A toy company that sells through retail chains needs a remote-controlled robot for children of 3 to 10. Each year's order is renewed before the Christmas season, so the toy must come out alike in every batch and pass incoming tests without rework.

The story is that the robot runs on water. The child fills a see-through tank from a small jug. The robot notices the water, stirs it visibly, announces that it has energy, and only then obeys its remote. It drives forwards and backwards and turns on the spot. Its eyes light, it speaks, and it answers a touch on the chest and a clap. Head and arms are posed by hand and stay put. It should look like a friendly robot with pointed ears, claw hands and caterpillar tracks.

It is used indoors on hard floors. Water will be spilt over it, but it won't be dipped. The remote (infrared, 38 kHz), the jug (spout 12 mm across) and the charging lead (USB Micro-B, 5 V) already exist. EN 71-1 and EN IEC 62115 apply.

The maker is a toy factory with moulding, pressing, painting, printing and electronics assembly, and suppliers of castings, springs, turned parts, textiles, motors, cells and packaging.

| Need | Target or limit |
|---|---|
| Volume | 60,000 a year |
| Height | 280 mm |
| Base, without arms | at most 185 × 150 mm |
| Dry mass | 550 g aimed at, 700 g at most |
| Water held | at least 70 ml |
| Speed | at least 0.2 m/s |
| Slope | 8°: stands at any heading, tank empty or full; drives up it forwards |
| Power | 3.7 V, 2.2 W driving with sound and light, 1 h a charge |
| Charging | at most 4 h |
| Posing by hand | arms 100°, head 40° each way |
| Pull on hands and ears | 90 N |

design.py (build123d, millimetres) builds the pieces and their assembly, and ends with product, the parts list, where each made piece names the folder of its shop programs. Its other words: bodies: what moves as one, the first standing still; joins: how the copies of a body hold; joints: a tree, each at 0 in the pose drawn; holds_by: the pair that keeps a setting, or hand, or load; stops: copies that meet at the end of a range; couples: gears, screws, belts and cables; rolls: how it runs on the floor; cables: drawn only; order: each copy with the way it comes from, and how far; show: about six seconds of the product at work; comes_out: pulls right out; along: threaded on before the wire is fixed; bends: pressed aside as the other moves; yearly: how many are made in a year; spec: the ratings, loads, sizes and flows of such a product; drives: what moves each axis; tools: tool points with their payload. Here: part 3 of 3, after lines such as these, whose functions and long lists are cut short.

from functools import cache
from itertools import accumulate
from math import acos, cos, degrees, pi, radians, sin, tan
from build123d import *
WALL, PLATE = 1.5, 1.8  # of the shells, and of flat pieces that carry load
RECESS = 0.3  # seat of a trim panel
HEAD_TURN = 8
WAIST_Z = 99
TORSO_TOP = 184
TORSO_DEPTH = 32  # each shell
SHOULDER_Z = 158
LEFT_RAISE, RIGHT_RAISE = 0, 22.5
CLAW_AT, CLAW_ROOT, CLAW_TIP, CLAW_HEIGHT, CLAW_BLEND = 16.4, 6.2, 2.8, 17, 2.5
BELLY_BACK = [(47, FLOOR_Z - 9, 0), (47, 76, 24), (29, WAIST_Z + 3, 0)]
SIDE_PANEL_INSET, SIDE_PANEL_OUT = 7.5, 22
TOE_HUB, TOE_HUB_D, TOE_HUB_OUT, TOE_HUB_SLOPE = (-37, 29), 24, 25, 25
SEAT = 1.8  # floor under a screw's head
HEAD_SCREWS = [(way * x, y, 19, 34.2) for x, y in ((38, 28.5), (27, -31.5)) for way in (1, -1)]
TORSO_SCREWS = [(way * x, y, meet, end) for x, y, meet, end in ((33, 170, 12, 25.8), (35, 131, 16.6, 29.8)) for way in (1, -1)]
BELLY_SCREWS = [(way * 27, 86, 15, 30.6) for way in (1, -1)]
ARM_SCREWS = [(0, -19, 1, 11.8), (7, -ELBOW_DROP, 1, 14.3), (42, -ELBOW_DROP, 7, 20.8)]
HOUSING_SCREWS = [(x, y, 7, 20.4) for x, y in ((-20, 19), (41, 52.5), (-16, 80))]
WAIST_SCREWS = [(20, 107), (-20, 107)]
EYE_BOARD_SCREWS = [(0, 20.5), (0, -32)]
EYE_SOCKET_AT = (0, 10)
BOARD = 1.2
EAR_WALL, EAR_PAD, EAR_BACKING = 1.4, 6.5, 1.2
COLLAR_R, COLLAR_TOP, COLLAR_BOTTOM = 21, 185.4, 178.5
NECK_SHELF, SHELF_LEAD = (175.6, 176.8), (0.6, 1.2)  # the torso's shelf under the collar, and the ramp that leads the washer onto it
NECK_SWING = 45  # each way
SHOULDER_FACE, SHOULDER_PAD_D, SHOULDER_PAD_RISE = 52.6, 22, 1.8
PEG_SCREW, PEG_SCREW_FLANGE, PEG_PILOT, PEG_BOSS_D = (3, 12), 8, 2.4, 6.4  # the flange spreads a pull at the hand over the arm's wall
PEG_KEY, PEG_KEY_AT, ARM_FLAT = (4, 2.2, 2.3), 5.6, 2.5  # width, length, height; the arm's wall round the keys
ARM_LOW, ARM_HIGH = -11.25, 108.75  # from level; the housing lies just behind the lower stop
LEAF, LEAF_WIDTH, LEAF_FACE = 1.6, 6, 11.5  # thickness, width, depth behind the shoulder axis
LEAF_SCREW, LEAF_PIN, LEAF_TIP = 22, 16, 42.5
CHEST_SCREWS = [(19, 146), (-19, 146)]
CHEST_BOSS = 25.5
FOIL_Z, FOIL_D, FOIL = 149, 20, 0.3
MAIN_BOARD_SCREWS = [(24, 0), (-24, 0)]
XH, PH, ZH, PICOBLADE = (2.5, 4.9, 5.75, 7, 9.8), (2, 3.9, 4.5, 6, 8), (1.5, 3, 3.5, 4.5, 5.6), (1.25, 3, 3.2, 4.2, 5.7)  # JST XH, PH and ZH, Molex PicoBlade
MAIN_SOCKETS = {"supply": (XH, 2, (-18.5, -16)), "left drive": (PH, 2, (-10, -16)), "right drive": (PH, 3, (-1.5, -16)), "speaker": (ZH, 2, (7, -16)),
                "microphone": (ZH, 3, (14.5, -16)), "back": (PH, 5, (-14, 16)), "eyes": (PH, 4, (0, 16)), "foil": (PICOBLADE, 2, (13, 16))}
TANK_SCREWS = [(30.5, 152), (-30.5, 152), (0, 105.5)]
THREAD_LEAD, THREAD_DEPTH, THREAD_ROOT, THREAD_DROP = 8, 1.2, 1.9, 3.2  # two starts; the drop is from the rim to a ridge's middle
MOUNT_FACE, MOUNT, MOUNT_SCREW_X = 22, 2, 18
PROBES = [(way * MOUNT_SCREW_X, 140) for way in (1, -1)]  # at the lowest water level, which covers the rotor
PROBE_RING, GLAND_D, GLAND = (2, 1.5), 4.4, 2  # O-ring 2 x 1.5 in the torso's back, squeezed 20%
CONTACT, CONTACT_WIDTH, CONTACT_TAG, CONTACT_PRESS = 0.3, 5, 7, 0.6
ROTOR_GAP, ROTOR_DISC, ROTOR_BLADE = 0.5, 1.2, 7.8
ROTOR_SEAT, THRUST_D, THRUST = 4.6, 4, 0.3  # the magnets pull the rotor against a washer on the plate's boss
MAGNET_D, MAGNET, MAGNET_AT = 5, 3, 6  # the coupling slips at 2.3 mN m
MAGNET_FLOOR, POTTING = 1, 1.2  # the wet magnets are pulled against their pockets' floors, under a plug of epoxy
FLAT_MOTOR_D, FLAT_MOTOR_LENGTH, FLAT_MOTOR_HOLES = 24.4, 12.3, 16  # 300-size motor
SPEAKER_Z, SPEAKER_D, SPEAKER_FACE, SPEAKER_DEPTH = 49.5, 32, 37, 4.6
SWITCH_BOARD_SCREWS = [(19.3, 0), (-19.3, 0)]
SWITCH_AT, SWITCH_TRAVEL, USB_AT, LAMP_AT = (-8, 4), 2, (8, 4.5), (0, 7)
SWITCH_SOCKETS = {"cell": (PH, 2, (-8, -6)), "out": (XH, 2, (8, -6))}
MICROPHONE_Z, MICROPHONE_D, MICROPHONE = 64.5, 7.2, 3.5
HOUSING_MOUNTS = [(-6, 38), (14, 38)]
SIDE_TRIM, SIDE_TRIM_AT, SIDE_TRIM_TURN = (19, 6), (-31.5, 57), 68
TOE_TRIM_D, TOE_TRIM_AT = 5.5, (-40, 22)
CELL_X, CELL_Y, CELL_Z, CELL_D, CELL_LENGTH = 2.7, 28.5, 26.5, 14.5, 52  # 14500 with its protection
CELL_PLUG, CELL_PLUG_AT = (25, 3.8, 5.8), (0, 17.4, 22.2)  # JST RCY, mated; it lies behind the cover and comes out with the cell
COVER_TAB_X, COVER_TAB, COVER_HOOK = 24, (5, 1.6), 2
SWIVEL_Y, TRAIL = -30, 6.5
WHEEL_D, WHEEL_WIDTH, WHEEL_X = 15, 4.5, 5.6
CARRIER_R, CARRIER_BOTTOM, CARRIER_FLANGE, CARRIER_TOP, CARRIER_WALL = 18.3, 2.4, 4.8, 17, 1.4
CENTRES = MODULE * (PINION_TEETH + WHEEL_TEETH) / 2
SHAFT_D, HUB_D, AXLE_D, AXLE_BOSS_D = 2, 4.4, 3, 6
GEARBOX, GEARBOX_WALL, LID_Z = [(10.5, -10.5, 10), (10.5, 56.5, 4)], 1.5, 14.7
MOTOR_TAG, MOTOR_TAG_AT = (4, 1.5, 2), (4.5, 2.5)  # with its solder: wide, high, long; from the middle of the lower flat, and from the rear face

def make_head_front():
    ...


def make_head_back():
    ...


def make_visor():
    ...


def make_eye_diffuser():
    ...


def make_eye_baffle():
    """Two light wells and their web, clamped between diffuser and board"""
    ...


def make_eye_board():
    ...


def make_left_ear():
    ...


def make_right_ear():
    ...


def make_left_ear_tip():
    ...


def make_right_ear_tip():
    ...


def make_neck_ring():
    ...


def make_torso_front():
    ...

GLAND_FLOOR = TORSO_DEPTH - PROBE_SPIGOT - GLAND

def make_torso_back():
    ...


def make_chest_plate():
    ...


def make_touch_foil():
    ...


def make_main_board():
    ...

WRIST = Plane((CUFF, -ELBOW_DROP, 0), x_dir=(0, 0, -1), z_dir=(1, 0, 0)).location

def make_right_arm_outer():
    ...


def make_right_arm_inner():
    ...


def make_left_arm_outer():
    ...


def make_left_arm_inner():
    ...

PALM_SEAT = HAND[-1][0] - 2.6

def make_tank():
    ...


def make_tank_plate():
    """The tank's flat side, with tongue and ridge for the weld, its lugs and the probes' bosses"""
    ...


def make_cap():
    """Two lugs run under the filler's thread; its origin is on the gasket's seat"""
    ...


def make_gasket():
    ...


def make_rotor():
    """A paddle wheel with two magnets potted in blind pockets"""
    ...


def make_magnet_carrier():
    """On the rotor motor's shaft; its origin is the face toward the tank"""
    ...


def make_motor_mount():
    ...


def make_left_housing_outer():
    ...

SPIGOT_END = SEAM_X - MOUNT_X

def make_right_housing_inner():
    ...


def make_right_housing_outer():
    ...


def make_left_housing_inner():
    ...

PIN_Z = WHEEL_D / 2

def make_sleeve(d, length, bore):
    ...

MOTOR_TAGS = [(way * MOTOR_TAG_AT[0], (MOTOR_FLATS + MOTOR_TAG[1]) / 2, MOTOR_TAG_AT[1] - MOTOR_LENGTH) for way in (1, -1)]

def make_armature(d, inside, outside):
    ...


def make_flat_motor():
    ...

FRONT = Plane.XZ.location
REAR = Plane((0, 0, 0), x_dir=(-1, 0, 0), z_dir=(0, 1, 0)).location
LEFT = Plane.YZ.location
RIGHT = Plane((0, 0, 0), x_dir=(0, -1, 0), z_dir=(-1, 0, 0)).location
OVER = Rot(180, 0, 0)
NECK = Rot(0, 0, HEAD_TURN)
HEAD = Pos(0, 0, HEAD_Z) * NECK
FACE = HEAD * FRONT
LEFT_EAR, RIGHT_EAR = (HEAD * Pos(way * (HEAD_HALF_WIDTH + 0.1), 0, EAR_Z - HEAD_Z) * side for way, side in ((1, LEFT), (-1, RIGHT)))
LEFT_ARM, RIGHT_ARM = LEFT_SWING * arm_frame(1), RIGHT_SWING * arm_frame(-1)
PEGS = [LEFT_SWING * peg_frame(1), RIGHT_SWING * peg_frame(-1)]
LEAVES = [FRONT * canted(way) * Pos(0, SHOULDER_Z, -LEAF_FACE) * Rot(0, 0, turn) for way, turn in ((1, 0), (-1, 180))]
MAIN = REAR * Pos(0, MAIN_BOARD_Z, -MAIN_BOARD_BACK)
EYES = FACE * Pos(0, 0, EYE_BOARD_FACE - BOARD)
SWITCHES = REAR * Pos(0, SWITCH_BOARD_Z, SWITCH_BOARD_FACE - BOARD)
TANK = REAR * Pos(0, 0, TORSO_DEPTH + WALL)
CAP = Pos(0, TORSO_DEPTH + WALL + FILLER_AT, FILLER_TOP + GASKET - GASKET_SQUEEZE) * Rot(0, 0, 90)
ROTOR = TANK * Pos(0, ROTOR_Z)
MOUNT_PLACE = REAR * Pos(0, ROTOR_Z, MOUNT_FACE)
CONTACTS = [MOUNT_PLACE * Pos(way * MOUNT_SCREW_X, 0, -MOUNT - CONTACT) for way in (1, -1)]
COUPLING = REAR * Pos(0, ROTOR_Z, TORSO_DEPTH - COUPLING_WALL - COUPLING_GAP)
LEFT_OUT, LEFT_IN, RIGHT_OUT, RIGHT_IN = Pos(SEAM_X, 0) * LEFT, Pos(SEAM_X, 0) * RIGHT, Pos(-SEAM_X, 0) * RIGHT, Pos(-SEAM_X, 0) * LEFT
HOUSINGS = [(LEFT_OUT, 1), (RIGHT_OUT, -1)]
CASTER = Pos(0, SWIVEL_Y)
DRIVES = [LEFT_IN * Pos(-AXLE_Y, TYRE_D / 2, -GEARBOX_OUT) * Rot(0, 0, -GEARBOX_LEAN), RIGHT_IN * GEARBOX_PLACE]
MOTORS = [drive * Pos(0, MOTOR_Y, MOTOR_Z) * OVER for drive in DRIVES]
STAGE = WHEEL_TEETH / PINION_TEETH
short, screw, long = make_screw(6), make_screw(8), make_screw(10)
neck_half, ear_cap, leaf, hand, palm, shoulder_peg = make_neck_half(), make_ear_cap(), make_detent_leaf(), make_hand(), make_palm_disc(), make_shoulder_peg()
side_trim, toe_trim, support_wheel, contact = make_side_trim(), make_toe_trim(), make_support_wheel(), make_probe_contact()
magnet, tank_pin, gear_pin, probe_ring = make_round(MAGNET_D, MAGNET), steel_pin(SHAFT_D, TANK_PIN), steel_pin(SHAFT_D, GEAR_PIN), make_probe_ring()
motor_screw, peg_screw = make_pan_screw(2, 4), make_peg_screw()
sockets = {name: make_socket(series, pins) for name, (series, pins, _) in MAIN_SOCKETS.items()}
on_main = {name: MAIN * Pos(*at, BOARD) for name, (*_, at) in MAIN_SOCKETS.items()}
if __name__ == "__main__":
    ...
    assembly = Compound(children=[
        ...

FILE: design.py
        *[SWITCHES * Pos(*at) * OVER * short for at in SWITCH_BOARD_SCREWS],  # Switch board screw
        *[REAR * Pos(x, y, SEAT - meet) * screw for x, y, meet, _ in BELLY_SCREWS],  # Belly screw
        LEFT_OUT * make_left_housing_outer(),  # Left housing outer-1
        LEFT_IN * make_left_housing_inner(),  # Left housing inner-1
        RIGHT_OUT * make_right_housing_outer(),  # Right housing outer-1
        RIGHT_IN * make_right_housing_inner(),  # Right housing inner-1
        *[side * Pos(way * x, y, SEAT - meet) * screw for side, way in ((LEFT_IN, -1), (RIGHT_IN, 1)) for x, y, meet, _ in HOUSING_SCREWS],  # Housing screw
        *[side * Pos(way * x, y, SEAT - SPIGOT_END) * screw for side, way in HOUSINGS for x, y in HOUSING_MOUNTS],  # Chassis screw
        *[side * Pos(way * SIDE_TRIM_AT[0], SIDE_TRIM_AT[1], SIDE_PANEL_OUT) * Rot(0, 0, way * SIDE_TRIM_TURN) * side_trim for side, way in HOUSINGS],  # Side trim
        *[side * Pos(way * TOE_TRIM_AT[0], TOE_TRIM_AT[1], TOE_HUB_OUT) * toe_trim for side, way in HOUSINGS],  # Toe trim
        FRONT * make_torso_front(),  # Torso front-1
        FRONT * make_chest_plate(),  # Chest plate-1
        FRONT * Pos(0, FOIL_Z, TORSO_DEPTH - RECESS - FOIL) * make_touch_foil(),  # Touch foil-1
        *[FRONT * Pos(x, y, CHEST_BOSS - 1.4) * OVER * short for x, y in CHEST_SCREWS],  # Chest screw
        *[place * leaf for place in LEAVES],  # Detent leaf
        *[place * Pos(LEAF_SCREW, 0, -LEAF) * OVER * screw for place in LEAVES],  # Leaf screw
        MAIN * make_main_board(),  # Main board-1
        on_main["supply"] * sockets["supply"],  # Supply socket-2
        on_main["left drive"] * sockets["left drive"],  # Socket-2
        on_main["right drive"] * sockets["right drive"],  # Drive socket-1
        on_main["speaker"] * sockets["speaker"],  # Speaker socket-1
        on_main["microphone"] * sockets["microphone"],  # Microphone socket-1
        on_main["back"] * sockets["back"],  # Back socket-1
        on_main["eyes"] * sockets["eyes"],  # Eye socket-1
        on_main["foil"] * sockets["foil"],  # Foil socket-1
        *[MAIN * Pos(*at, BOARD) * screw for at in MAIN_BOARD_SCREWS],  # Main board screw
        REAR * make_torso_back(),  # Torso back-1
        *[REAR * Pos(x, y, SEAT - meet) * screw for x, y, meet, _ in TORSO_SCREWS],  # Torso screw
        *[REAR * Pos(x, y, WALL + SEAT) * long for x, y in WAIST_SCREWS],  # Waist screw
        MOUNT_PLACE * make_motor_mount(),  # Motor mount-1
        MOUNT_PLACE * Pos(0, 0, -MOUNT) * make_flat_motor(),  # Rotor motor-1
        MOUNT_PLACE * Pos(0, 0, -MOUNT) * make_armature(12, 11.55, 9),  # Rotor motor shaft-1
        *[MOUNT_PLACE * Pos(0, way * FLAT_MOTOR_HOLES / 2) * motor_screw for way in (1, -1)],  # Motor screw
        *[place * contact for place in CONTACTS],  # Probe contact
        *[place * OVER * screw for place in CONTACTS],  # Mount screw
        COUPLING * make_magnet_carrier(),  # Magnet carrier-1
        *[place * Pos(way * MAGNET_AT, 0, z) * magnet for place, z in ((COUPLING, -MAGNET), (ROTOR, ROTOR_GAP + MAGNET_FLOOR)) for way in (1, -1)],  # Magnet
        TANK * make_tank_plate(),  # Tank plate-1
        TANK * make_tank(),  # Tank-1
        ROTOR * make_rotor(),  # Rotor-1
        ROTOR * Pos(0, 0, -0.6) * tank_pin,  # Rotor pin-1
        ROTOR * Pos(0, 0, ROTOR_SEAT) * make_sleeve(THRUST_D, THRUST, SHAFT_D + 0.1),  # Thrust washer-1
        *[REAR * Pos(x, y, MOUNT_FACE - MOUNT - CONTACT_PRESS) * tank_pin for x, y in PROBES],  # Probe
        *[REAR * Pos(x, y, GLAND_FLOOR + GLAND / 2) * probe_ring for x, y in PROBES],  # Probe ring
        *[TANK * Pos(x, y) * screw for x, y in TANK_SCREWS],  # Tank screw
        CAP * make_cap(),  # Cap-1
        CAP * make_gasket(),  # Gasket-1
        LEFT_ARM * make_left_arm_outer(),  # Left arm outer-1
        LEFT_ARM * make_left_arm_inner(),  # Left arm inner-1
        RIGHT_ARM * make_right_arm_outer(),  # Right arm outer-1
        RIGHT_ARM * make_right_arm_inner(),  # Right arm inner-1
        *[arm * WRIST * hand for arm in (LEFT_ARM, RIGHT_ARM)],  # Hand
        *[arm * WRIST * Pos(0, 0, PALM_SEAT) * palm for arm in (LEFT_ARM, RIGHT_ARM)],  # Palm disc
        *[arm * Pos(x, y) * turn * Pos(0, 0, SEAT - meet) * screw for arm, turn in ((LEFT_ARM, Rot()), (RIGHT_ARM, OVER)) for x, y, meet, _ in ARM_SCREWS],  # Arm screw
        *[place * shoulder_peg for place in PEGS],  # Shoulder peg
        *[place * Pos(0, 0, -ARM_FLAT) * OVER * peg_screw for place in PEGS],  # Peg screw
        *[NECK * side * neck_half for side in (LEFT, RIGHT)],  # Neck half
        Pos(0, 0, (NECK_SHELF[1] + COLLAR_BOTTOM) / 2 + 0.05) * make_neck_ring(),  # Neck ring-1
        FACE * make_head_front(),  # Head front-1
        HEAD * REAR * make_head_back(),  # Head back-1

        *[HEAD * REAR * Pos(x, y, SEAT - meet) * screw for x, y, meet, _ in HEAD_SCREWS],  # Head screw
        FACE * make_visor(),  # Visor-1
        FACE * make_eye_diffuser(),  # Eye diffuser-1
        FACE * make_eye_baffle(),  # Eye baffle-1
        EYES * make_eye_board(),  # Eye board-1
        EYES * Pos(*EYE_SOCKET_AT) * OVER * sockets["eyes"],  # Eye socket-2
        *[EYES * Pos(*at) * OVER * screw for at in EYE_BOARD_SCREWS],  # Eye board screw
        LEFT_EAR * make_left_ear(),  # Left ear-1
        RIGHT_EAR * make_right_ear(),  # Right ear-1
        LEFT_EAR * make_left_ear_tip(),  # Left ear tip-1
        RIGHT_EAR * make_right_ear_tip(),  # Right ear tip-1
        *[ear * Pos(0, 0, EAR_PAD) * ear_cap for ear in (LEFT_EAR, RIGHT_EAR)],  # Ear cap
    ])


# The product

def copies(name, first, last=None):
    """Name-1 to Name-first, or Name-first to Name-last."""
    return [f"{name}-{k}" for k in (range(first, last + 1) if last else range(1, first + 1))]


def point(place, *xyz):
    return [round(v, 3) for v in (place * Pos(*xyz)).position]


def along(place, z=1):
    return [round(v, 5) for v in Plane(place).z_dir * z]


def put(names, way=None, travel=15, **more):
    return {"put": [names] if isinstance(names, str) else names, **({"from": way, "travel": travel} if way else {}), **more}


def group(name, *steps):
    return {"group": name, "steps": list(steps)}


def made(name, material, finish, folder=None, **more):
    return {name: {"folder": folder or name.lower().replace(" ", "_"), "material": material, "finish": finish, **more}}


def lead(points, apart=(1, 0, 0), colours=("red plastic", "black plastic"), d=1):
    """The cores of one lead, side by side; points are (body, place, direction)."""
    return [{"d": d, "finish": colour, "through": [[body, [round(a + (2 * k + 1 - len(colours)) * 0.7 * b, 2) for a, b in zip(at, apart)], way] for body, at, way in points]}
            for k, colour in enumerate(colours)]


def main_plug(name, pin=0):
    """pin moves along the header from its middle."""
    series, _, (x, y) = MAIN_SOCKETS[name]
    return "frame", point(MAIN, x + pin * series[0], y, BOARD + series[-1]), BACK


def switch_plug(name):
    series, _, at = SWITCH_SOCKETS[name]
    return "frame", point(SWITCHES, *at, -series[-1]), BACK


def cell_plug(way):
    x, y, z = CELL_PLUG_AT
    return "frame", [x + way * CELL_PLUG[0] / 2, y, z], TO_LEFT


def through_waist(x, y=1):
    return "frame", [x, y, WAIST_Z + 1], DOWN


def drive_lead(side, k, way, x):
    """Down past the end of the motor's cup, and through its slot to the two tags"""
    cores = lead([main_plug(f"{side} drive"), through_waist(x, -1), ("frame", [way * 6, 10, 70], [0, 0.5, -1])], (0.7, 0.7, 0))
    tags = sorted((point(MOTORS[k - 1] * Pos(*at), 0, 0, -MOTOR_TAG[2] / 2) for at in MOTOR_TAGS), key=lambda tag: tag[1])
    for core, tag in zip(cores, tags):
        core["through"] += [["frame", [way * 11, tag[1], round(tag[2] + 6, 2)], DOWN], ["frame", tag, [way, 0, 0]]]
    return cores


def service_loop(y):
    """Slack in the back lead, so that it is plugged while the back shell stands off"""
    return [("frame", [x, y, z], way) for x, z, way in ((24, 138, DOWN), (13, 125, TO_RIGHT), (-16, 125, TO_RIGHT), (-24, 133, UP))]


def arm_steps(side, k, arm, inward):
    return [group(f"{side} hand", put(f"Hand-{k}"), put(f"Palm disc-{k}", along(arm * WRIST, -1), 20)),
            group(f"{side} shoulder", put(f"{side} arm inner-1"), put(f"Shoulder peg-{k}", along(PEGS[k - 1])), put(f"Peg screw-{k}", along(PEGS[k - 1], -1), 25)),
            group(f"{side} arm", put(f"{side} arm outer-1"), put(f"@{side} hand", along(arm, inward), 55), put(f"@{side} shoulder", along(arm, inward), 40),
                  put(copies("Arm screw", 3 * k - 2, 3 * k), along(arm, inward), 40))]


def gears(k):
    return copies("Compound gear", 3 * k - 2, 3 * k)


def train(side, k):
    """Joint, gear and place along the gearbox, from the axle up to the motor."""
    names = ("axle", "third gear", "second gear", "first gear", "armature")
    return [(f"{side} {name}", gear, stage * CENTRES) for stage, (name, gear) in enumerate(zip(names, (f"Output gear-{k}", *gears(k), f"Pinion-{k}")))]


def housing_steps(side, k, out, inward):
    return [group(f"{side} wheel", put(f"Drive wheel-{k}"), put(f"Tyre-{k}", out)),
            group(f"{side} output", put(f"Axle-{k}"), put(f"Output gear-{k}", inward, 20)),
            group(f"{side} lid", put(f"Gearbox lid-{k}"), put([f"Drive motor-{k}", f"Drive motor shaft-{k}"], inward, 25), put(f"Pinion-{k}", out)),
            group(f"{side} gearbox", put(f"Gearbox base-{k}"), put(copies("Gear pin", 3 * k - 2, 3 * k), inward, 20), put(f"@{side} output", inward, 35),
                  *(put(gear, inward, 20) for gear in gears(k)), put(f"@{side} lid", inward, 20), put(copies("Lid screw", 2 * k - 1, 2 * k), inward, 40), put(f"@{side} wheel", out, 20)),
            group(f"{side} outer half", put(f"{side} housing outer-1"), put(f"Side trim-{k}", out), put(f"Toe trim-{k}", out)),
            group(f"{side} housing", put(f"{side} housing inner-1"), put(f"@{side} gearbox", out, 55), put(copies("Gearbox screw", 2 * k - 1, 2 * k), out, 25),
                  put(f"@{side} outer half", out, 25), put(copies("Housing screw", 3 * k - 2, 3 * k), inward, 60)),
            put(f"@{side} housing", out, 35), put(copies("Chassis screw", 2 * k - 1, 2 * k), out, 60)]


UP, DOWN, AHEAD, BACK, TO_LEFT, TO_RIGHT = [0, 0, 1], [0, 0, -1], [0, -1, 0], [0, 1, 0], [1, 0, 0], [-1, 0, 0]
BEHIND_FACE = along(FACE, -1)
WHITE, BLUE, GREY, NATURAL, BLACK = "#f3f3f1 plastic", "#2a96cc plastic", "#b9b7b2 plastic", "#ebe7da plastic", "black plastic"
POM = "acetal (POM)"
SIDES = (("left", 1), ("right", 2))
MAIN_HEADERS = ["Supply socket-2", "Socket-2", "Drive socket-1", "Speaker socket-1", "Microphone socket-1", "Back socket-1", "Eye socket-1", "Foil socket-1"]
DRIVE_MOTOR = "brushed DC motor, 130 size, knurled shaft, 3.7 V 1.5 W, 6600 rpm at 0.8 mN m, stall 3 mN m at 1 A, with 100 nF across its tags"
ROTOR_MOTOR = "brushed DC motor, 300 size, knurled shaft, 3.7 V 0.5 W, 4000 rpm free, stall 2 mN m at 0.3 A"
SLIDE_SWITCH = "slide switch SPDT, C&K OS102011MS2Q, 12 V 0.1 A"

product = {
    "name": "Water-powered toy robot",
    "yearly": 60000,
    "pieces": {
        **{name: piece for name in (
            "Chassis", "Skirt", "Carrier tray", "Carrier dome", "Cell cover", "Belly front", "Belly back", "Left housing outer", "Left housing inner",
            "Right housing outer", "Right housing inner", "Torso front", "Torso back", "Left arm outer", "Left arm inner", "Right arm outer", "Right arm inner",
            "Hand", "Neck half", "Head front", "Head back", "Left ear", "Right ear") for piece in made(name, "ABS", WHITE).values()},
        **{name: piece for name in ("Palm disc", "Left ear tip", "Right ear tip", "Side trim", "Toe trim") for piece in made(name, "ABS", BLUE).values()},
        **{name: piece for name in ("Speaker clamp", "Motor mount", "Eye baffle") for piece in made(name, "ABS", "dark grey plastic").values()},
        **{name: piece for name in ("Pinion", "Output gear", "Drive wheel", "Shoulder peg", "Compound gear") for piece in made(name, POM, NATURAL).values()},
        **{name: piece for name in ("Gearbox base", "Gearbox lid") for piece in made(name, "PA6", "dark grey plastic").values()},  # their bores are greased
        **made("Detent leaf", POM, NATURAL, flexible=True),
        **made("Chest plate", "ABS", "#2488bd paint"),
        **made("Belly panel", "ABS", "#c9c9c6 paint"),
        **made("Ear cap", "ABS", GREY),
        **made("Visor", "PC", "#161616 plastic"),  # tinted, passes infrared
        **made("Eye diffuser", "PS", "#e4e4ea plastic"),
        **made("Tank plate", "PC", "#3a4f86 plastic"),
        **made("Tank", "PC", "clear blue"),  # shows the level and the rotor
        **made("Cap", "PP", WHITE),
        **made("Rotor", "ABS", WHITE),
        **made("Magnet carrier", "PA6", NATURAL),
        **made("Support wheel", "PP", "light grey plastic"),
        **made("Tyre", "TPE", "black rubber"),
        **made("Gasket", "silicone", "white rubber"),
        **{name: piece for name in ("Cell pad", "Speaker pad", "Neck ring") for piece in made(name, "foam", "black rubber").values()},
        **made("Touch foil", "copper", "copper"),
        **made("Axle", "cold-heading steel C10C", "nickel"),
        **made("Probe contact", "phosphor bronze", "tin", flexible=True),
        **{name: piece for name in ("Main board", "Switch board", "Eye board") for piece in made(name, "FR4", "green plastic").values()},
        **{f"{name} screw": {"bought": "TAPPING 2.3x8"} for name in (
            "Skirt", "Carrier", "Lid", "Gearbox", "Speaker", "Belly", "Housing", "Chassis", "Leaf", "Main board", "Torso", "Mount", "Tank",
            "Arm", "Head", "Eye board")},
        **{f"{name} screw": {"bought": "TAPPING 2.3x6"} for name in ("Switch board", "Chest")},
        "Waist screw": {"bought": "TAPPING 2.3x10"},
        "Motor screw": {"bought": "ISO7045 M2x4"},  # a dry nylon patch is its thread lock, which does the ABS mount no harm
        "Peg screw": {"bought": "tapping screw for plastics 3 x 12, pan head with 8 mm flange", "material": "steel", "finish": "zinc steel", "grams": 1,
                      "threads": [{"male": True, "d": PEG_SCREW[0], "pitch": -1.35, "from": [0, 0, 0], "to": [0, 0, -PEG_SCREW[1]]}]},
        "Cover screw": {"bought": "ISO7045 M2.5x8"},
        "Cover insert": {"bought": "INSERT M2.5x4"},
        "Retaining washer": {"bought": "screw retaining washer M2.5, 5 x 0.5, nylon", "material": "PA6", "finish": NATURAL, "grams": 0.01},
        "Gear pin": {"bought": "ISO2338 2x14"},
        "Wheel pin": {"bought": "ISO2338 3x20"},
        "Kingpin": {"bought": "ISO2338 3x24"},
        **{name: {"bought": "ISO2338 2x20", "material": "stainless steel 316"} for name in ("Rotor pin", "Probe")},
        "Probe ring": {"bought": "ORING 2x1.5", "material": "rubber EPDM"},
        "Thrust washer": {"bought": "shim washer 2 x 4 x 0.3, stainless", "material": "stainless steel 316", "finish": "steel", "grams": 0.02},
        "Magnet": {"bought": "MAGNET 5x3"},
        "Drive motor": {"bought": DRIVE_MOTOR, "finish": "zinc steel", "grams": 13},
        "Drive motor shaft": {"bought": DRIVE_MOTOR, "finish": "steel", "grams": 4},
        "Rotor motor": {"bought": ROTOR_MOTOR, "finish": "zinc steel", "grams": 16,
                        "threads": [{"male": False, "d": 2, "pitch": 0.4, "from": [0, way * FLAT_MOTOR_HOLES / 2, 0], "to": [0, way * FLAT_MOTOR_HOLES / 2, -2.5]} for way in (1, -1)]},
        "Rotor motor shaft": {"bought": ROTOR_MOTOR, "finish": "steel", "grams": 4},
        "Cell": {"bought": "Li-ion cell 14500, 3.7 V 800 mAh, with protection board, PTC thermistor in series, and two-core lead", "finish": "blue plastic", "grams": 20},
        "Speaker": {"bought": "speaker 32 mm, 8 ohm 0.5 W", "finish": BLACK, "grams": 6},
        "Microphone": {"bought": "electret microphone 6 mm in a rubber sleeve", "material": "rubber", "finish": "black rubber", "grams": 0.4},
        "Switch": {"bought": SLIDE_SWITCH, "finish": "zinc steel", "grams": 0.5},
        "Switch knob": {"bought": SLIDE_SWITCH, "finish": BLACK, "grams": 0.1},
        "Charging socket": {"bought": "USB Micro-B socket, upright, 5 V", "finish": "nickel", "grams": 0.3},
        "Cell plug": {"bought": "JST RCY 2-pin in-line plug and receptacle, 3 A", "finish": "red plastic", "grams": 0.5},
        "Supply socket": {"bought": "JST XH 2-pin header with plug, red, 3 A", "finish": "red plastic", "grams": 0.3},
        **{name: {"bought": f"JST PH {pins}-pin header with plug, 2 A", "finish": NATURAL, "grams": grams}
           for name, pins, grams in (("Socket", 2, 0.2), ("Drive socket", 3, 0.25), ("Eye socket", 4, 0.3), ("Back socket", 5, 0.35))},
        **{name: {"bought": f"JST ZH {pins}-pin header with plug, 1 A", "finish": NATURAL, "grams": 0.1} for name, pins in (("Speaker socket", 2), ("Microphone socket", 3))},
        "Foil socket": {"bought": "Molex PicoBlade 2-pin header with plug, 1 A", "finish": NATURAL, "grams": 0.1},
    },
    "bodies": {
        "frame": ["Chassis-1"],
        "head": ["Head front-1", "Head back-1", "Visor-1", "Eye diffuser-1", "Eye baffle-1", "Eye board-1", "Eye socket-2", "Left ear-1", "Right ear-1", "Left ear tip-1",
                 "Right ear tip-1", "Neck ring-1", *copies("Ear cap", 2), *copies("Neck half", 2), *copies("Head screw", 4), *copies("Eye board screw", 2)],
        **{f"{side.lower()} arm": [f"{side} arm outer-1", f"{side} arm inner-1", f"Hand-{k}", f"Palm disc-{k}", f"Shoulder peg-{k}", f"Peg screw-{k}", *copies("Arm screw", 3 * k - 2, 3 * k)]
           for k, side in ((1, "Left"), (2, "Right"))},
        "carrier": ["Carrier tray-1", "Carrier dome-1", "Kingpin-1", "Wheel pin-1", *copies("Carrier screw", 2)],
        **{f"{side} axle": [f"{name}-{k}" for name in ("Axle", "Output gear", "Drive wheel", "Tyre")] for side, k in SIDES},
        **{name: [gear] for side, k in SIDES for name, gear, _ in train(side, k)[1:-1]},
        **{f"{side} armature": [f"Drive motor shaft-{k}", f"Pinion-{k}"] for side, k in SIDES},
        "left wheel": ["Support wheel-1"],
        "right wheel": ["Support wheel-2"],
        "coupling": ["Rotor motor shaft-1", "Magnet carrier-1", *copies("Magnet", 2)],
        "rotor": ["Rotor-1", *copies("Magnet", 3, 4)],
        "cap": ["Cap-1", "Gasket-1"],
        "switch": ["Switch knob-1"],
    },
    "joins": [
        *[[f"{outer}-{k}", f"{inner}-{k}", "press"] for k in (1, 2)
          for outer, inner in (("Output gear", "Axle"), ("Drive wheel", "Axle"), ("Tyre", "Drive wheel"), ("Pinion", "Drive motor shaft"))],
        ["Magnet carrier-1", "Rotor motor shaft-1", "press"], ["Kingpin-1", "Carrier dome-1", "press"], ["Cover insert-1", "Chassis-1", "press"],
        *[[f"Magnet-{k}", "Magnet carrier-1" if k < 3 else "Rotor-1", "glue"] for k in (1, 2, 3, 4)],
        *[[name, "Tank plate-1", "glue"] for name in ("Rotor pin-1", "Probe-1", "Probe-2")],
        ["Tank-1", "Tank plate-1", "weld"],  # ultrasonic: the plate's ridge melts into the tank's rim
        ["Gasket-1", "Cap-1", "press"], ["Microphone-1", "Belly back-1", "press"],
        ["Belly panel-1", "Belly front-1", "glue"], ["Touch foil-1", "Chest plate-1", "glue"], ["Cell pad-1", "Cell cover-1", "glue"],
        ["Speaker pad-1", "Speaker clamp-1", "glue"],
        *[join for k, side in ((1, "Left"), (2, "Right")) for join in (
            [f"Palm disc-{k}", f"Hand-{k}", "glue"], [f"{side} ear tip-1", f"{side} ear-1", "glue"], [f"Ear cap-{k}", f"{side} ear-1", "glue"],
            *([f"{trim}-{k}", f"{side} housing outer-1", "glue"] for trim in ("Side trim", "Toe trim")))],
        *[[name, "Main board-1", "solder"] for name in MAIN_HEADERS],
        *[[name, "Switch board-1", "solder"] for name in ("Switch-1", "Charging socket-1", "Socket-1", "Supply socket-1")],
        ["Eye socket-2", "Eye board-1", "solder"],
    ],
    "joints": [
        {"name": "neck", "type": "hinge", "on": "frame", "moves": "head", "at": [0, 0, TORSO_TOP], "axis": UP,
         "range": [-NECK_SWING - HEAD_TURN, NECK_SWING - HEAD_TURN], "holds_by": ["Neck ring-1", "Torso front-1"]},
        *[{"name": f"{side} shoulder", "type": "hinge", "on": "frame", "moves": f"{side} arm", "at": [way * SHOULDER_FACE, 0, SHOULDER_Z], "axis": along(PEGS[k - 1], way),
           "range": [ARM_LOW - angle, ARM_HIGH - angle], "holds_by": [f"Detent leaf-{k}", f"Shoulder peg-{k}"]}
          for k, side, way, angle in ((1, "left", 1, LEFT_RAISE), (2, "right", -1, RIGHT_RAISE))],
        # The robot steers by the difference between its two drives, and the caster trails
        *[{"name": name, "type": "hinge", "on": "frame", "moves": name, "at": point(DRIVES[k - 1], 0, y, LID_Z / 2), "axis": TO_LEFT} for side, k in SIDES for name, _, y in train(side, k)],
        {"name": "swivel", "type": "hinge", "on": "frame", "moves": "carrier", "at": [0, SWIVEL_Y, CARRIER_TOP], "axis": UP},
        *[{"name": f"{side} wheel", "type": "hinge", "on": "carrier", "moves": f"{side} wheel", "at": point(CASTER, way * WHEEL_X, TRAIL, PIN_Z), "axis": TO_LEFT}
          for side, way in (("left", 1), ("right", -1))],
        *[{"name": name, "type": "hinge", "on": "frame", "moves": name, "at": point(place, 0, 0, z), "axis": BACK} for name, place, z in (("coupling", COUPLING, -12), ("rotor", ROTOR, 8))],
        {"name": "cap", "type": "screw", "on": "frame", "moves": "cap", "at": point(CAP, 0, 0, 0), "axis": UP, "pitch": THREAD_LEAD, "range": [0, 360],
         "comes_out": True, "holds_by": ["Gasket-1", "Tank-1"]},
        {"name": "switch", "type": "slide", "on": "frame", "moves": "switch", "at": point(SWITCHES, *SWITCH_AT, 4), "axis": TO_LEFT, "range": [0, SWITCH_TRAVEL]},
    ],
    "stops": [
        *[{"joint": "neck", "at": way * NECK_SWING - HEAD_TURN, "between": [f"Neck half-{k}", "Torso front-1"]} for k, way in ((1, -1), (2, 1))],
        *[{"joint": f"{side} shoulder", "at": end - angle, "between": [f"Shoulder peg-{k}", shell]}
          for k, side, angle in ((1, "left", LEFT_RAISE), (2, "right", RIGHT_RAISE)) for end, shell in ((ARM_LOW, "Torso front-1"), (ARM_HIGH, "Torso back-1"))],
        *[{"joint": "switch", "at": end, "between": ["Switch knob-1", "Switch-1"]} for end in (0, SWITCH_TRAVEL)],
    ],
    "couples": [
        *[{"follows": fast, "drive": slow, "ratio": -STAGE, "between": [pinion, wheel]}
          for side, k in SIDES for (slow, wheel, _), (fast, pinion, _) in zip(train(side, k), train(side, k)[1:])],
        {"follows": "coupling", "drive": "rotor", "ratio": 1, "between": ["Magnet carrier-1", "Rotor-1"]},
    ],
    "bends": [[f"{leaf}-{k}", f"{other}-{k}"] for leaf, other in (("Detent leaf", "Shoulder peg"), ("Probe contact", "Probe")) for k in (1, 2)],
    "drives": [
        # 0.9 a stage; 0.25 m/s. The peak is at the driver's limit of 0.42 A, and starts the robot too gently to tip it
        *[{"joint": f"{side} axle", "by": [f"Drive motor-{k}", f"Drive motor shaft-{k}"], "rated": 0.02, "peak": 0.04, "speed": 780} for side, k in SIDES],
        {"joint": "rotor", "by": ["Rotor motor-1", "Rotor motor shaft-1"], "rated": 0.001, "peak": 0.002, "speed": 9000},
    ],
    "tools": [{"on": f"Hand-{k}", "at": point(arm * WRIST, 0, 0, CLAW_HEIGHT), "payload_kg": 0} for k, arm in ((1, LEFT_ARM), (2, RIGHT_ARM))],  # the claws are fixed and hold nothing
    "rolls": {"along": AHEAD, "driven_by": "left axle",
              "wheels": [[f"{side} {joint}", f"{wheel}-{k}"] for joint, wheel in (("axle", "Tyre"), ("wheel", "Support wheel")) for side, k in SIDES]},
    # Supply rails
    #   VBUS   5 V, 0.3 A from the USB socket, to the charger on the switch board only
    #   VBAT   3.7 V, 1.5 A at most from the cell, through its plug, the fuse and a transistor that the main switch works (the stop: it cuts all motors),
    #          by the supply lead to the main board, whose controller measures it and shuts down at 3.5 V
    #   +3V3   0.1 A from the main board's regulator, for controller, sound memory, touch chip and microphone
    # Loads and inputs
    #   drive motors  DRV8847 double bridge, which holds each to 0.42 A, so that a stalled one takes 0.7 of its 1.5 W; a lead each through the waist
    #   rotor motor   one transistor with its diode, 0.3 A stalled, two cores of the back lead
    #   speaker       PAM8302 amplifier, speaker lead through the waist
    #   eye lamps     transistor on the eye board; they and the infrared receiver run on VBAT and share the four-core lead through the neck
    #   water probes  controller input, pulsed, a core of the back lead to each contact
    #   touch foil    touch chip, one core
    #   microphone    controller input, lead through the waist
    "cables": [
        *lead([("frame", [CELL_X - CELL_LENGTH / 2, CELL_Y, CELL_Z - 2.5], TO_RIGHT), ("frame", [-27, 25.2, 22.5], AHEAD), ("frame", [-23.3, 21.9, 21.3], TO_LEFT),
               ("frame", [-18, 21.6, 21.3], [1, -0.3, 0]), cell_plug(-1)], UP),
        *lead([cell_plug(1), ("frame", [15.8, 17.4, 25.8], UP), ("frame", [14, 14, 36], [-0.5, -0.5, 1]), ("frame", [9, 12, 44], [-0.3, 0.5, 0.5]), ("frame", [8, 22, 43.5], BACK),
               switch_plug("cell")], (0.7, 0.7, 0)),
        *lead([main_plug("supply"), ("frame", [14, 1, 110], [-0.6, 0, -1]), through_waist(8, 4), ("frame", [0, 16, 72], [-0.3, 0.2, -1]), ("frame", [-7, 19, 50], DOWN), switch_plug("out")]),
        *drive_lead("left", 1, 1, 4.5), *drive_lead("right", 2, -1, 0),
        *lead([main_plug("speaker"), through_waist(-4, -2), ("frame", [0, -16, 72], [0, -0.4, -1]), ("frame", [0, 2.6 - SPEAKER_FACE, SPEAKER_Z + 11], AHEAD)]),
        *lead([main_plug("microphone"), through_waist(-8, 3), ("frame", [-3, 24, 76], [0.1, 1, -0.8]), ("frame", point(REAR, 0, MICROPHONE_Z, BELLY_BACK[0][0] - WALL - MICROPHONE), BACK)]),
        *lead([main_plug("back", 1.5), *service_loop(-1.5), ("frame", [-16, -1.5, 141], TO_LEFT), ("frame", [2, -1.5, 135], [1, 0.2, -0.5]),
               ("frame", point(MOUNT_PLACE, -6, 6, -MOUNT - FLAT_MOTOR_LENGTH), BACK)], (0.7, 0.7, 0)),
        *lead([main_plug("back", -1), *service_loop(3), ("frame", [-24, 8.5, 138.5], BACK), ("frame", [-23, 14, 132], DOWN),
               ("frame", point(CONTACTS[0], 0, -CONTACT_TAG, 0), BACK)], colours=["blue plastic"]),
        *lead([main_plug("back", -2), *service_loop(1), ("frame", [-16, 1, 141], TO_LEFT), ("frame", [8, 5, 141], [1, 0.3, 0]), ("frame", [18, 12, 127], DOWN),
               ("frame", point(CONTACTS[1], 0, -CONTACT_TAG, 0), BACK)], colours=["blue plastic"]),
        *lead([main_plug("foil"), ("frame", [-10, -4, 155], UP), ("frame", [-8, -12, 161], AHEAD), ("frame", [-3, -23, 157], [0.3, -1, -0.4]),
               ("frame", point(FRONT, 0, FOIL_Z + 5, TORSO_DEPTH - RECESS - FOIL), AHEAD)], colours=["yellow plastic"]),
        *lead([main_plug("eyes"), ("frame", [0, 6, 159], UP), ("frame", [0, 0, 173], UP), ("head", [0, 0, 193], UP),
               ("head", [0, 9, 218], UP), ("head", point(EYES, *EYE_SOCKET_AT, -PH[-1]), along(FACE))], colours=["red plastic", "black plastic", "white plastic", "green plastic"]),
    ],
    "order": [
        put("Chassis-1"), put("Cover insert-1", DOWN),
        group("caster wheels", put("Wheel pin-1"), put("Support wheel-1", TO_LEFT), put("Support wheel-2", TO_RIGHT)),
        group("dome", put("Carrier dome-1"), put("Kingpin-1", UP)),
        group("caster", put("Carrier tray-1"), put("@caster wheels", UP, 20), put("@dome", UP, 20), put(copies("Carrier screw", 2), DOWN, 20)),
        put("@caster", DOWN, 20), put("Skirt-1", DOWN, 20), put(copies("Skirt screw", 3), UP, 25),
        group("cell cover", put("Cell cover-1"), put("Cell pad-1", UP)),
        put("Cell-1", DOWN, 35), put("Cell plug-1", DOWN, 25), put("Retaining washer-1", DOWN, 20),
        put("@cell cover", path=[[0, COVER_HOOK + 0.2, 0], [0, 0, -20]]), put("Cover screw-1", DOWN, 25),
        group("speaker clamp", put("Speaker clamp-1"), put("Speaker pad-1", AHEAD)),
        group("belly front", put("Belly front-1"), put("Belly panel-1", AHEAD, 20), put("Speaker-1", BACK, 45), put("@speaker clamp", BACK, 45), put(copies("Speaker screw", 2), BACK, 45)),
        group("switch board", put("Switch board-1"), put(["Switch-1", "Switch knob-1"], BACK), put("Charging socket-1", BACK), put(["Socket-1", "Supply socket-1"], AHEAD)),
        group("belly back", put("Belly back-1"), put("Microphone-1", AHEAD, 65), put("@switch board", AHEAD, 65), put(copies("Switch board screw", 2), AHEAD, 65)),
        put("@belly front", AHEAD, 50), put("@belly back", BACK, 65), put(copies("Belly screw", 2), BACK, 75),
        *housing_steps("Left", 1, TO_LEFT, TO_RIGHT), *housing_steps("Right", 2, TO_RIGHT, TO_LEFT),
        group("chest plate", put("Chest plate-1"), put("Touch foil-1", BACK, 30)),
        group("main board", put("Main board-1"), put(MAIN_HEADERS, BACK)),
        group("torso front", put("Torso front-1"), put("@chest plate", AHEAD, 30), put(copies("Chest screw", 2), BACK, 50), put("@main board", BACK, 40),
              put(copies("Main board screw", 2), BACK, 40)),
        put("@torso front", AHEAD, 60),
        *[group(f"{side} ear", put(f"{side} ear-1"), put(f"{side} ear tip-1", along(ear)), put(f"Ear cap-{k}", along(ear))) for k, side, ear in ((1, "Left", LEFT_EAR), (2, "Right", RIGHT_EAR))],
        group("neck", put("Neck half-1"), put("Neck half-2", along(NECK * RIGHT)), put("Neck ring-1", DOWN)),
        group("eye board", put("Eye board-1"), put("Eye socket-2", BEHIND_FACE), put("Eye baffle-1", along(FACE))),
        group("head", put("Head front-1"), put("Visor-1", BEHIND_FACE, 45), put("Eye diffuser-1", BEHIND_FACE, 45), put("@eye board", BEHIND_FACE, 40),
              put(copies("Eye board screw", 2), BEHIND_FACE, 40), put("@Left ear", BEHIND_FACE, 30), put("@Right ear", BEHIND_FACE, 30), put("@neck", BEHIND_FACE, 30),
              put("Head back-1", BEHIND_FACE, 45), put(copies("Head screw", 4), BEHIND_FACE, 65)),
        *arm_steps("Left", 1, LEFT_ARM, 1), *arm_steps("Right", 2, RIGHT_ARM, -1),
        *[step for side, k, way in (("Left", 1, 1), ("Right", 2, -1))
          for step in (put(f"@{side} arm", path=[[0, 17, 0], [way * 50, 0, 0]]), put(f"Detent leaf-{k}", BACK, 40), put(f"Leaf screw-{k}", BACK, 40))],
        put("@head", BACK, 45),
        group("coupling", put("Magnet carrier-1"), put(copies("Magnet", 2), BACK)),
        group("rotor motor", put("Motor mount-1"), put(["Rotor motor-1", "Rotor motor shaft-1"], AHEAD), put(copies("Motor screw", 2), BACK), put("@coupling", BACK)),
        group("torso back", put("Torso back-1"), put("@rotor motor", AHEAD, 50), put(copies("Probe contact", 2), AHEAD, 50), put(copies("Mount screw", 2), AHEAD, 50)),
        put("@torso back", BACK, 60), put([*copies("Torso screw", 4), *copies("Waist screw", 2)], BACK, 60),
        group("rotor", put("Rotor-1"), put(copies("Magnet", 3, 4), BACK)),
        group("tank", put("Tank plate-1"), put(copies("Probe", 2), AHEAD), put("Rotor pin-1", BACK), put("Thrust washer-1", BACK, 25), put("@rotor", BACK, 25), put("Tank-1", BACK, 25),
              put(copies("Probe ring", 2), AHEAD)),
        put("@tank", BACK, 30), put(copies("Tank screw", len(TANK_SCREWS)), BACK, 40),
        group("cap", put("Cap-1"), put("Gasket-1", DOWN)),
        put("@cap", UP, THREAD_LEAD, lead=THREAD_LEAD, at=point(CAP, 0, 0, 0)),
    ],
    "show": [
        {"light": True, "move": {"rotor": 540, "neck": -40}, "seconds": 0.5},
        {"move": {"rotor": 1260, "neck": 30}, "seconds": 0.6},
        {"move": {"rotor": 1620, "neck": 0}, "seconds": 0.3},
        {"move": {"rotor": 2520, "left shoulder": ARM_HIGH - LEFT_RAISE, "right shoulder": ARM_HIGH - RIGHT_RAISE}, "seconds": 0.8},
        {"move": {"rotor": 3240, "left shoulder": 0, "right shoulder": 0}, "seconds": 0.7},
        {"move": {"left axle": 720, "right axle": 720, "rotor": 4600}, "seconds": 1.5},
        {"move": {"left axle": 580, "right axle": 580, "swivel": 180, "rotor": 5100}, "seconds": 0.5},
        {"move": {"left axle": 0, "right axle": 0, "rotor": 6400}, "seconds": 1.2},
    ],
    "spec": {
        "size": [None, None, 280], "grams": 550,
        "volts": 3.7, "watts": 2.2, "run_hours": 1,  # driving, with sound and light
    },
}
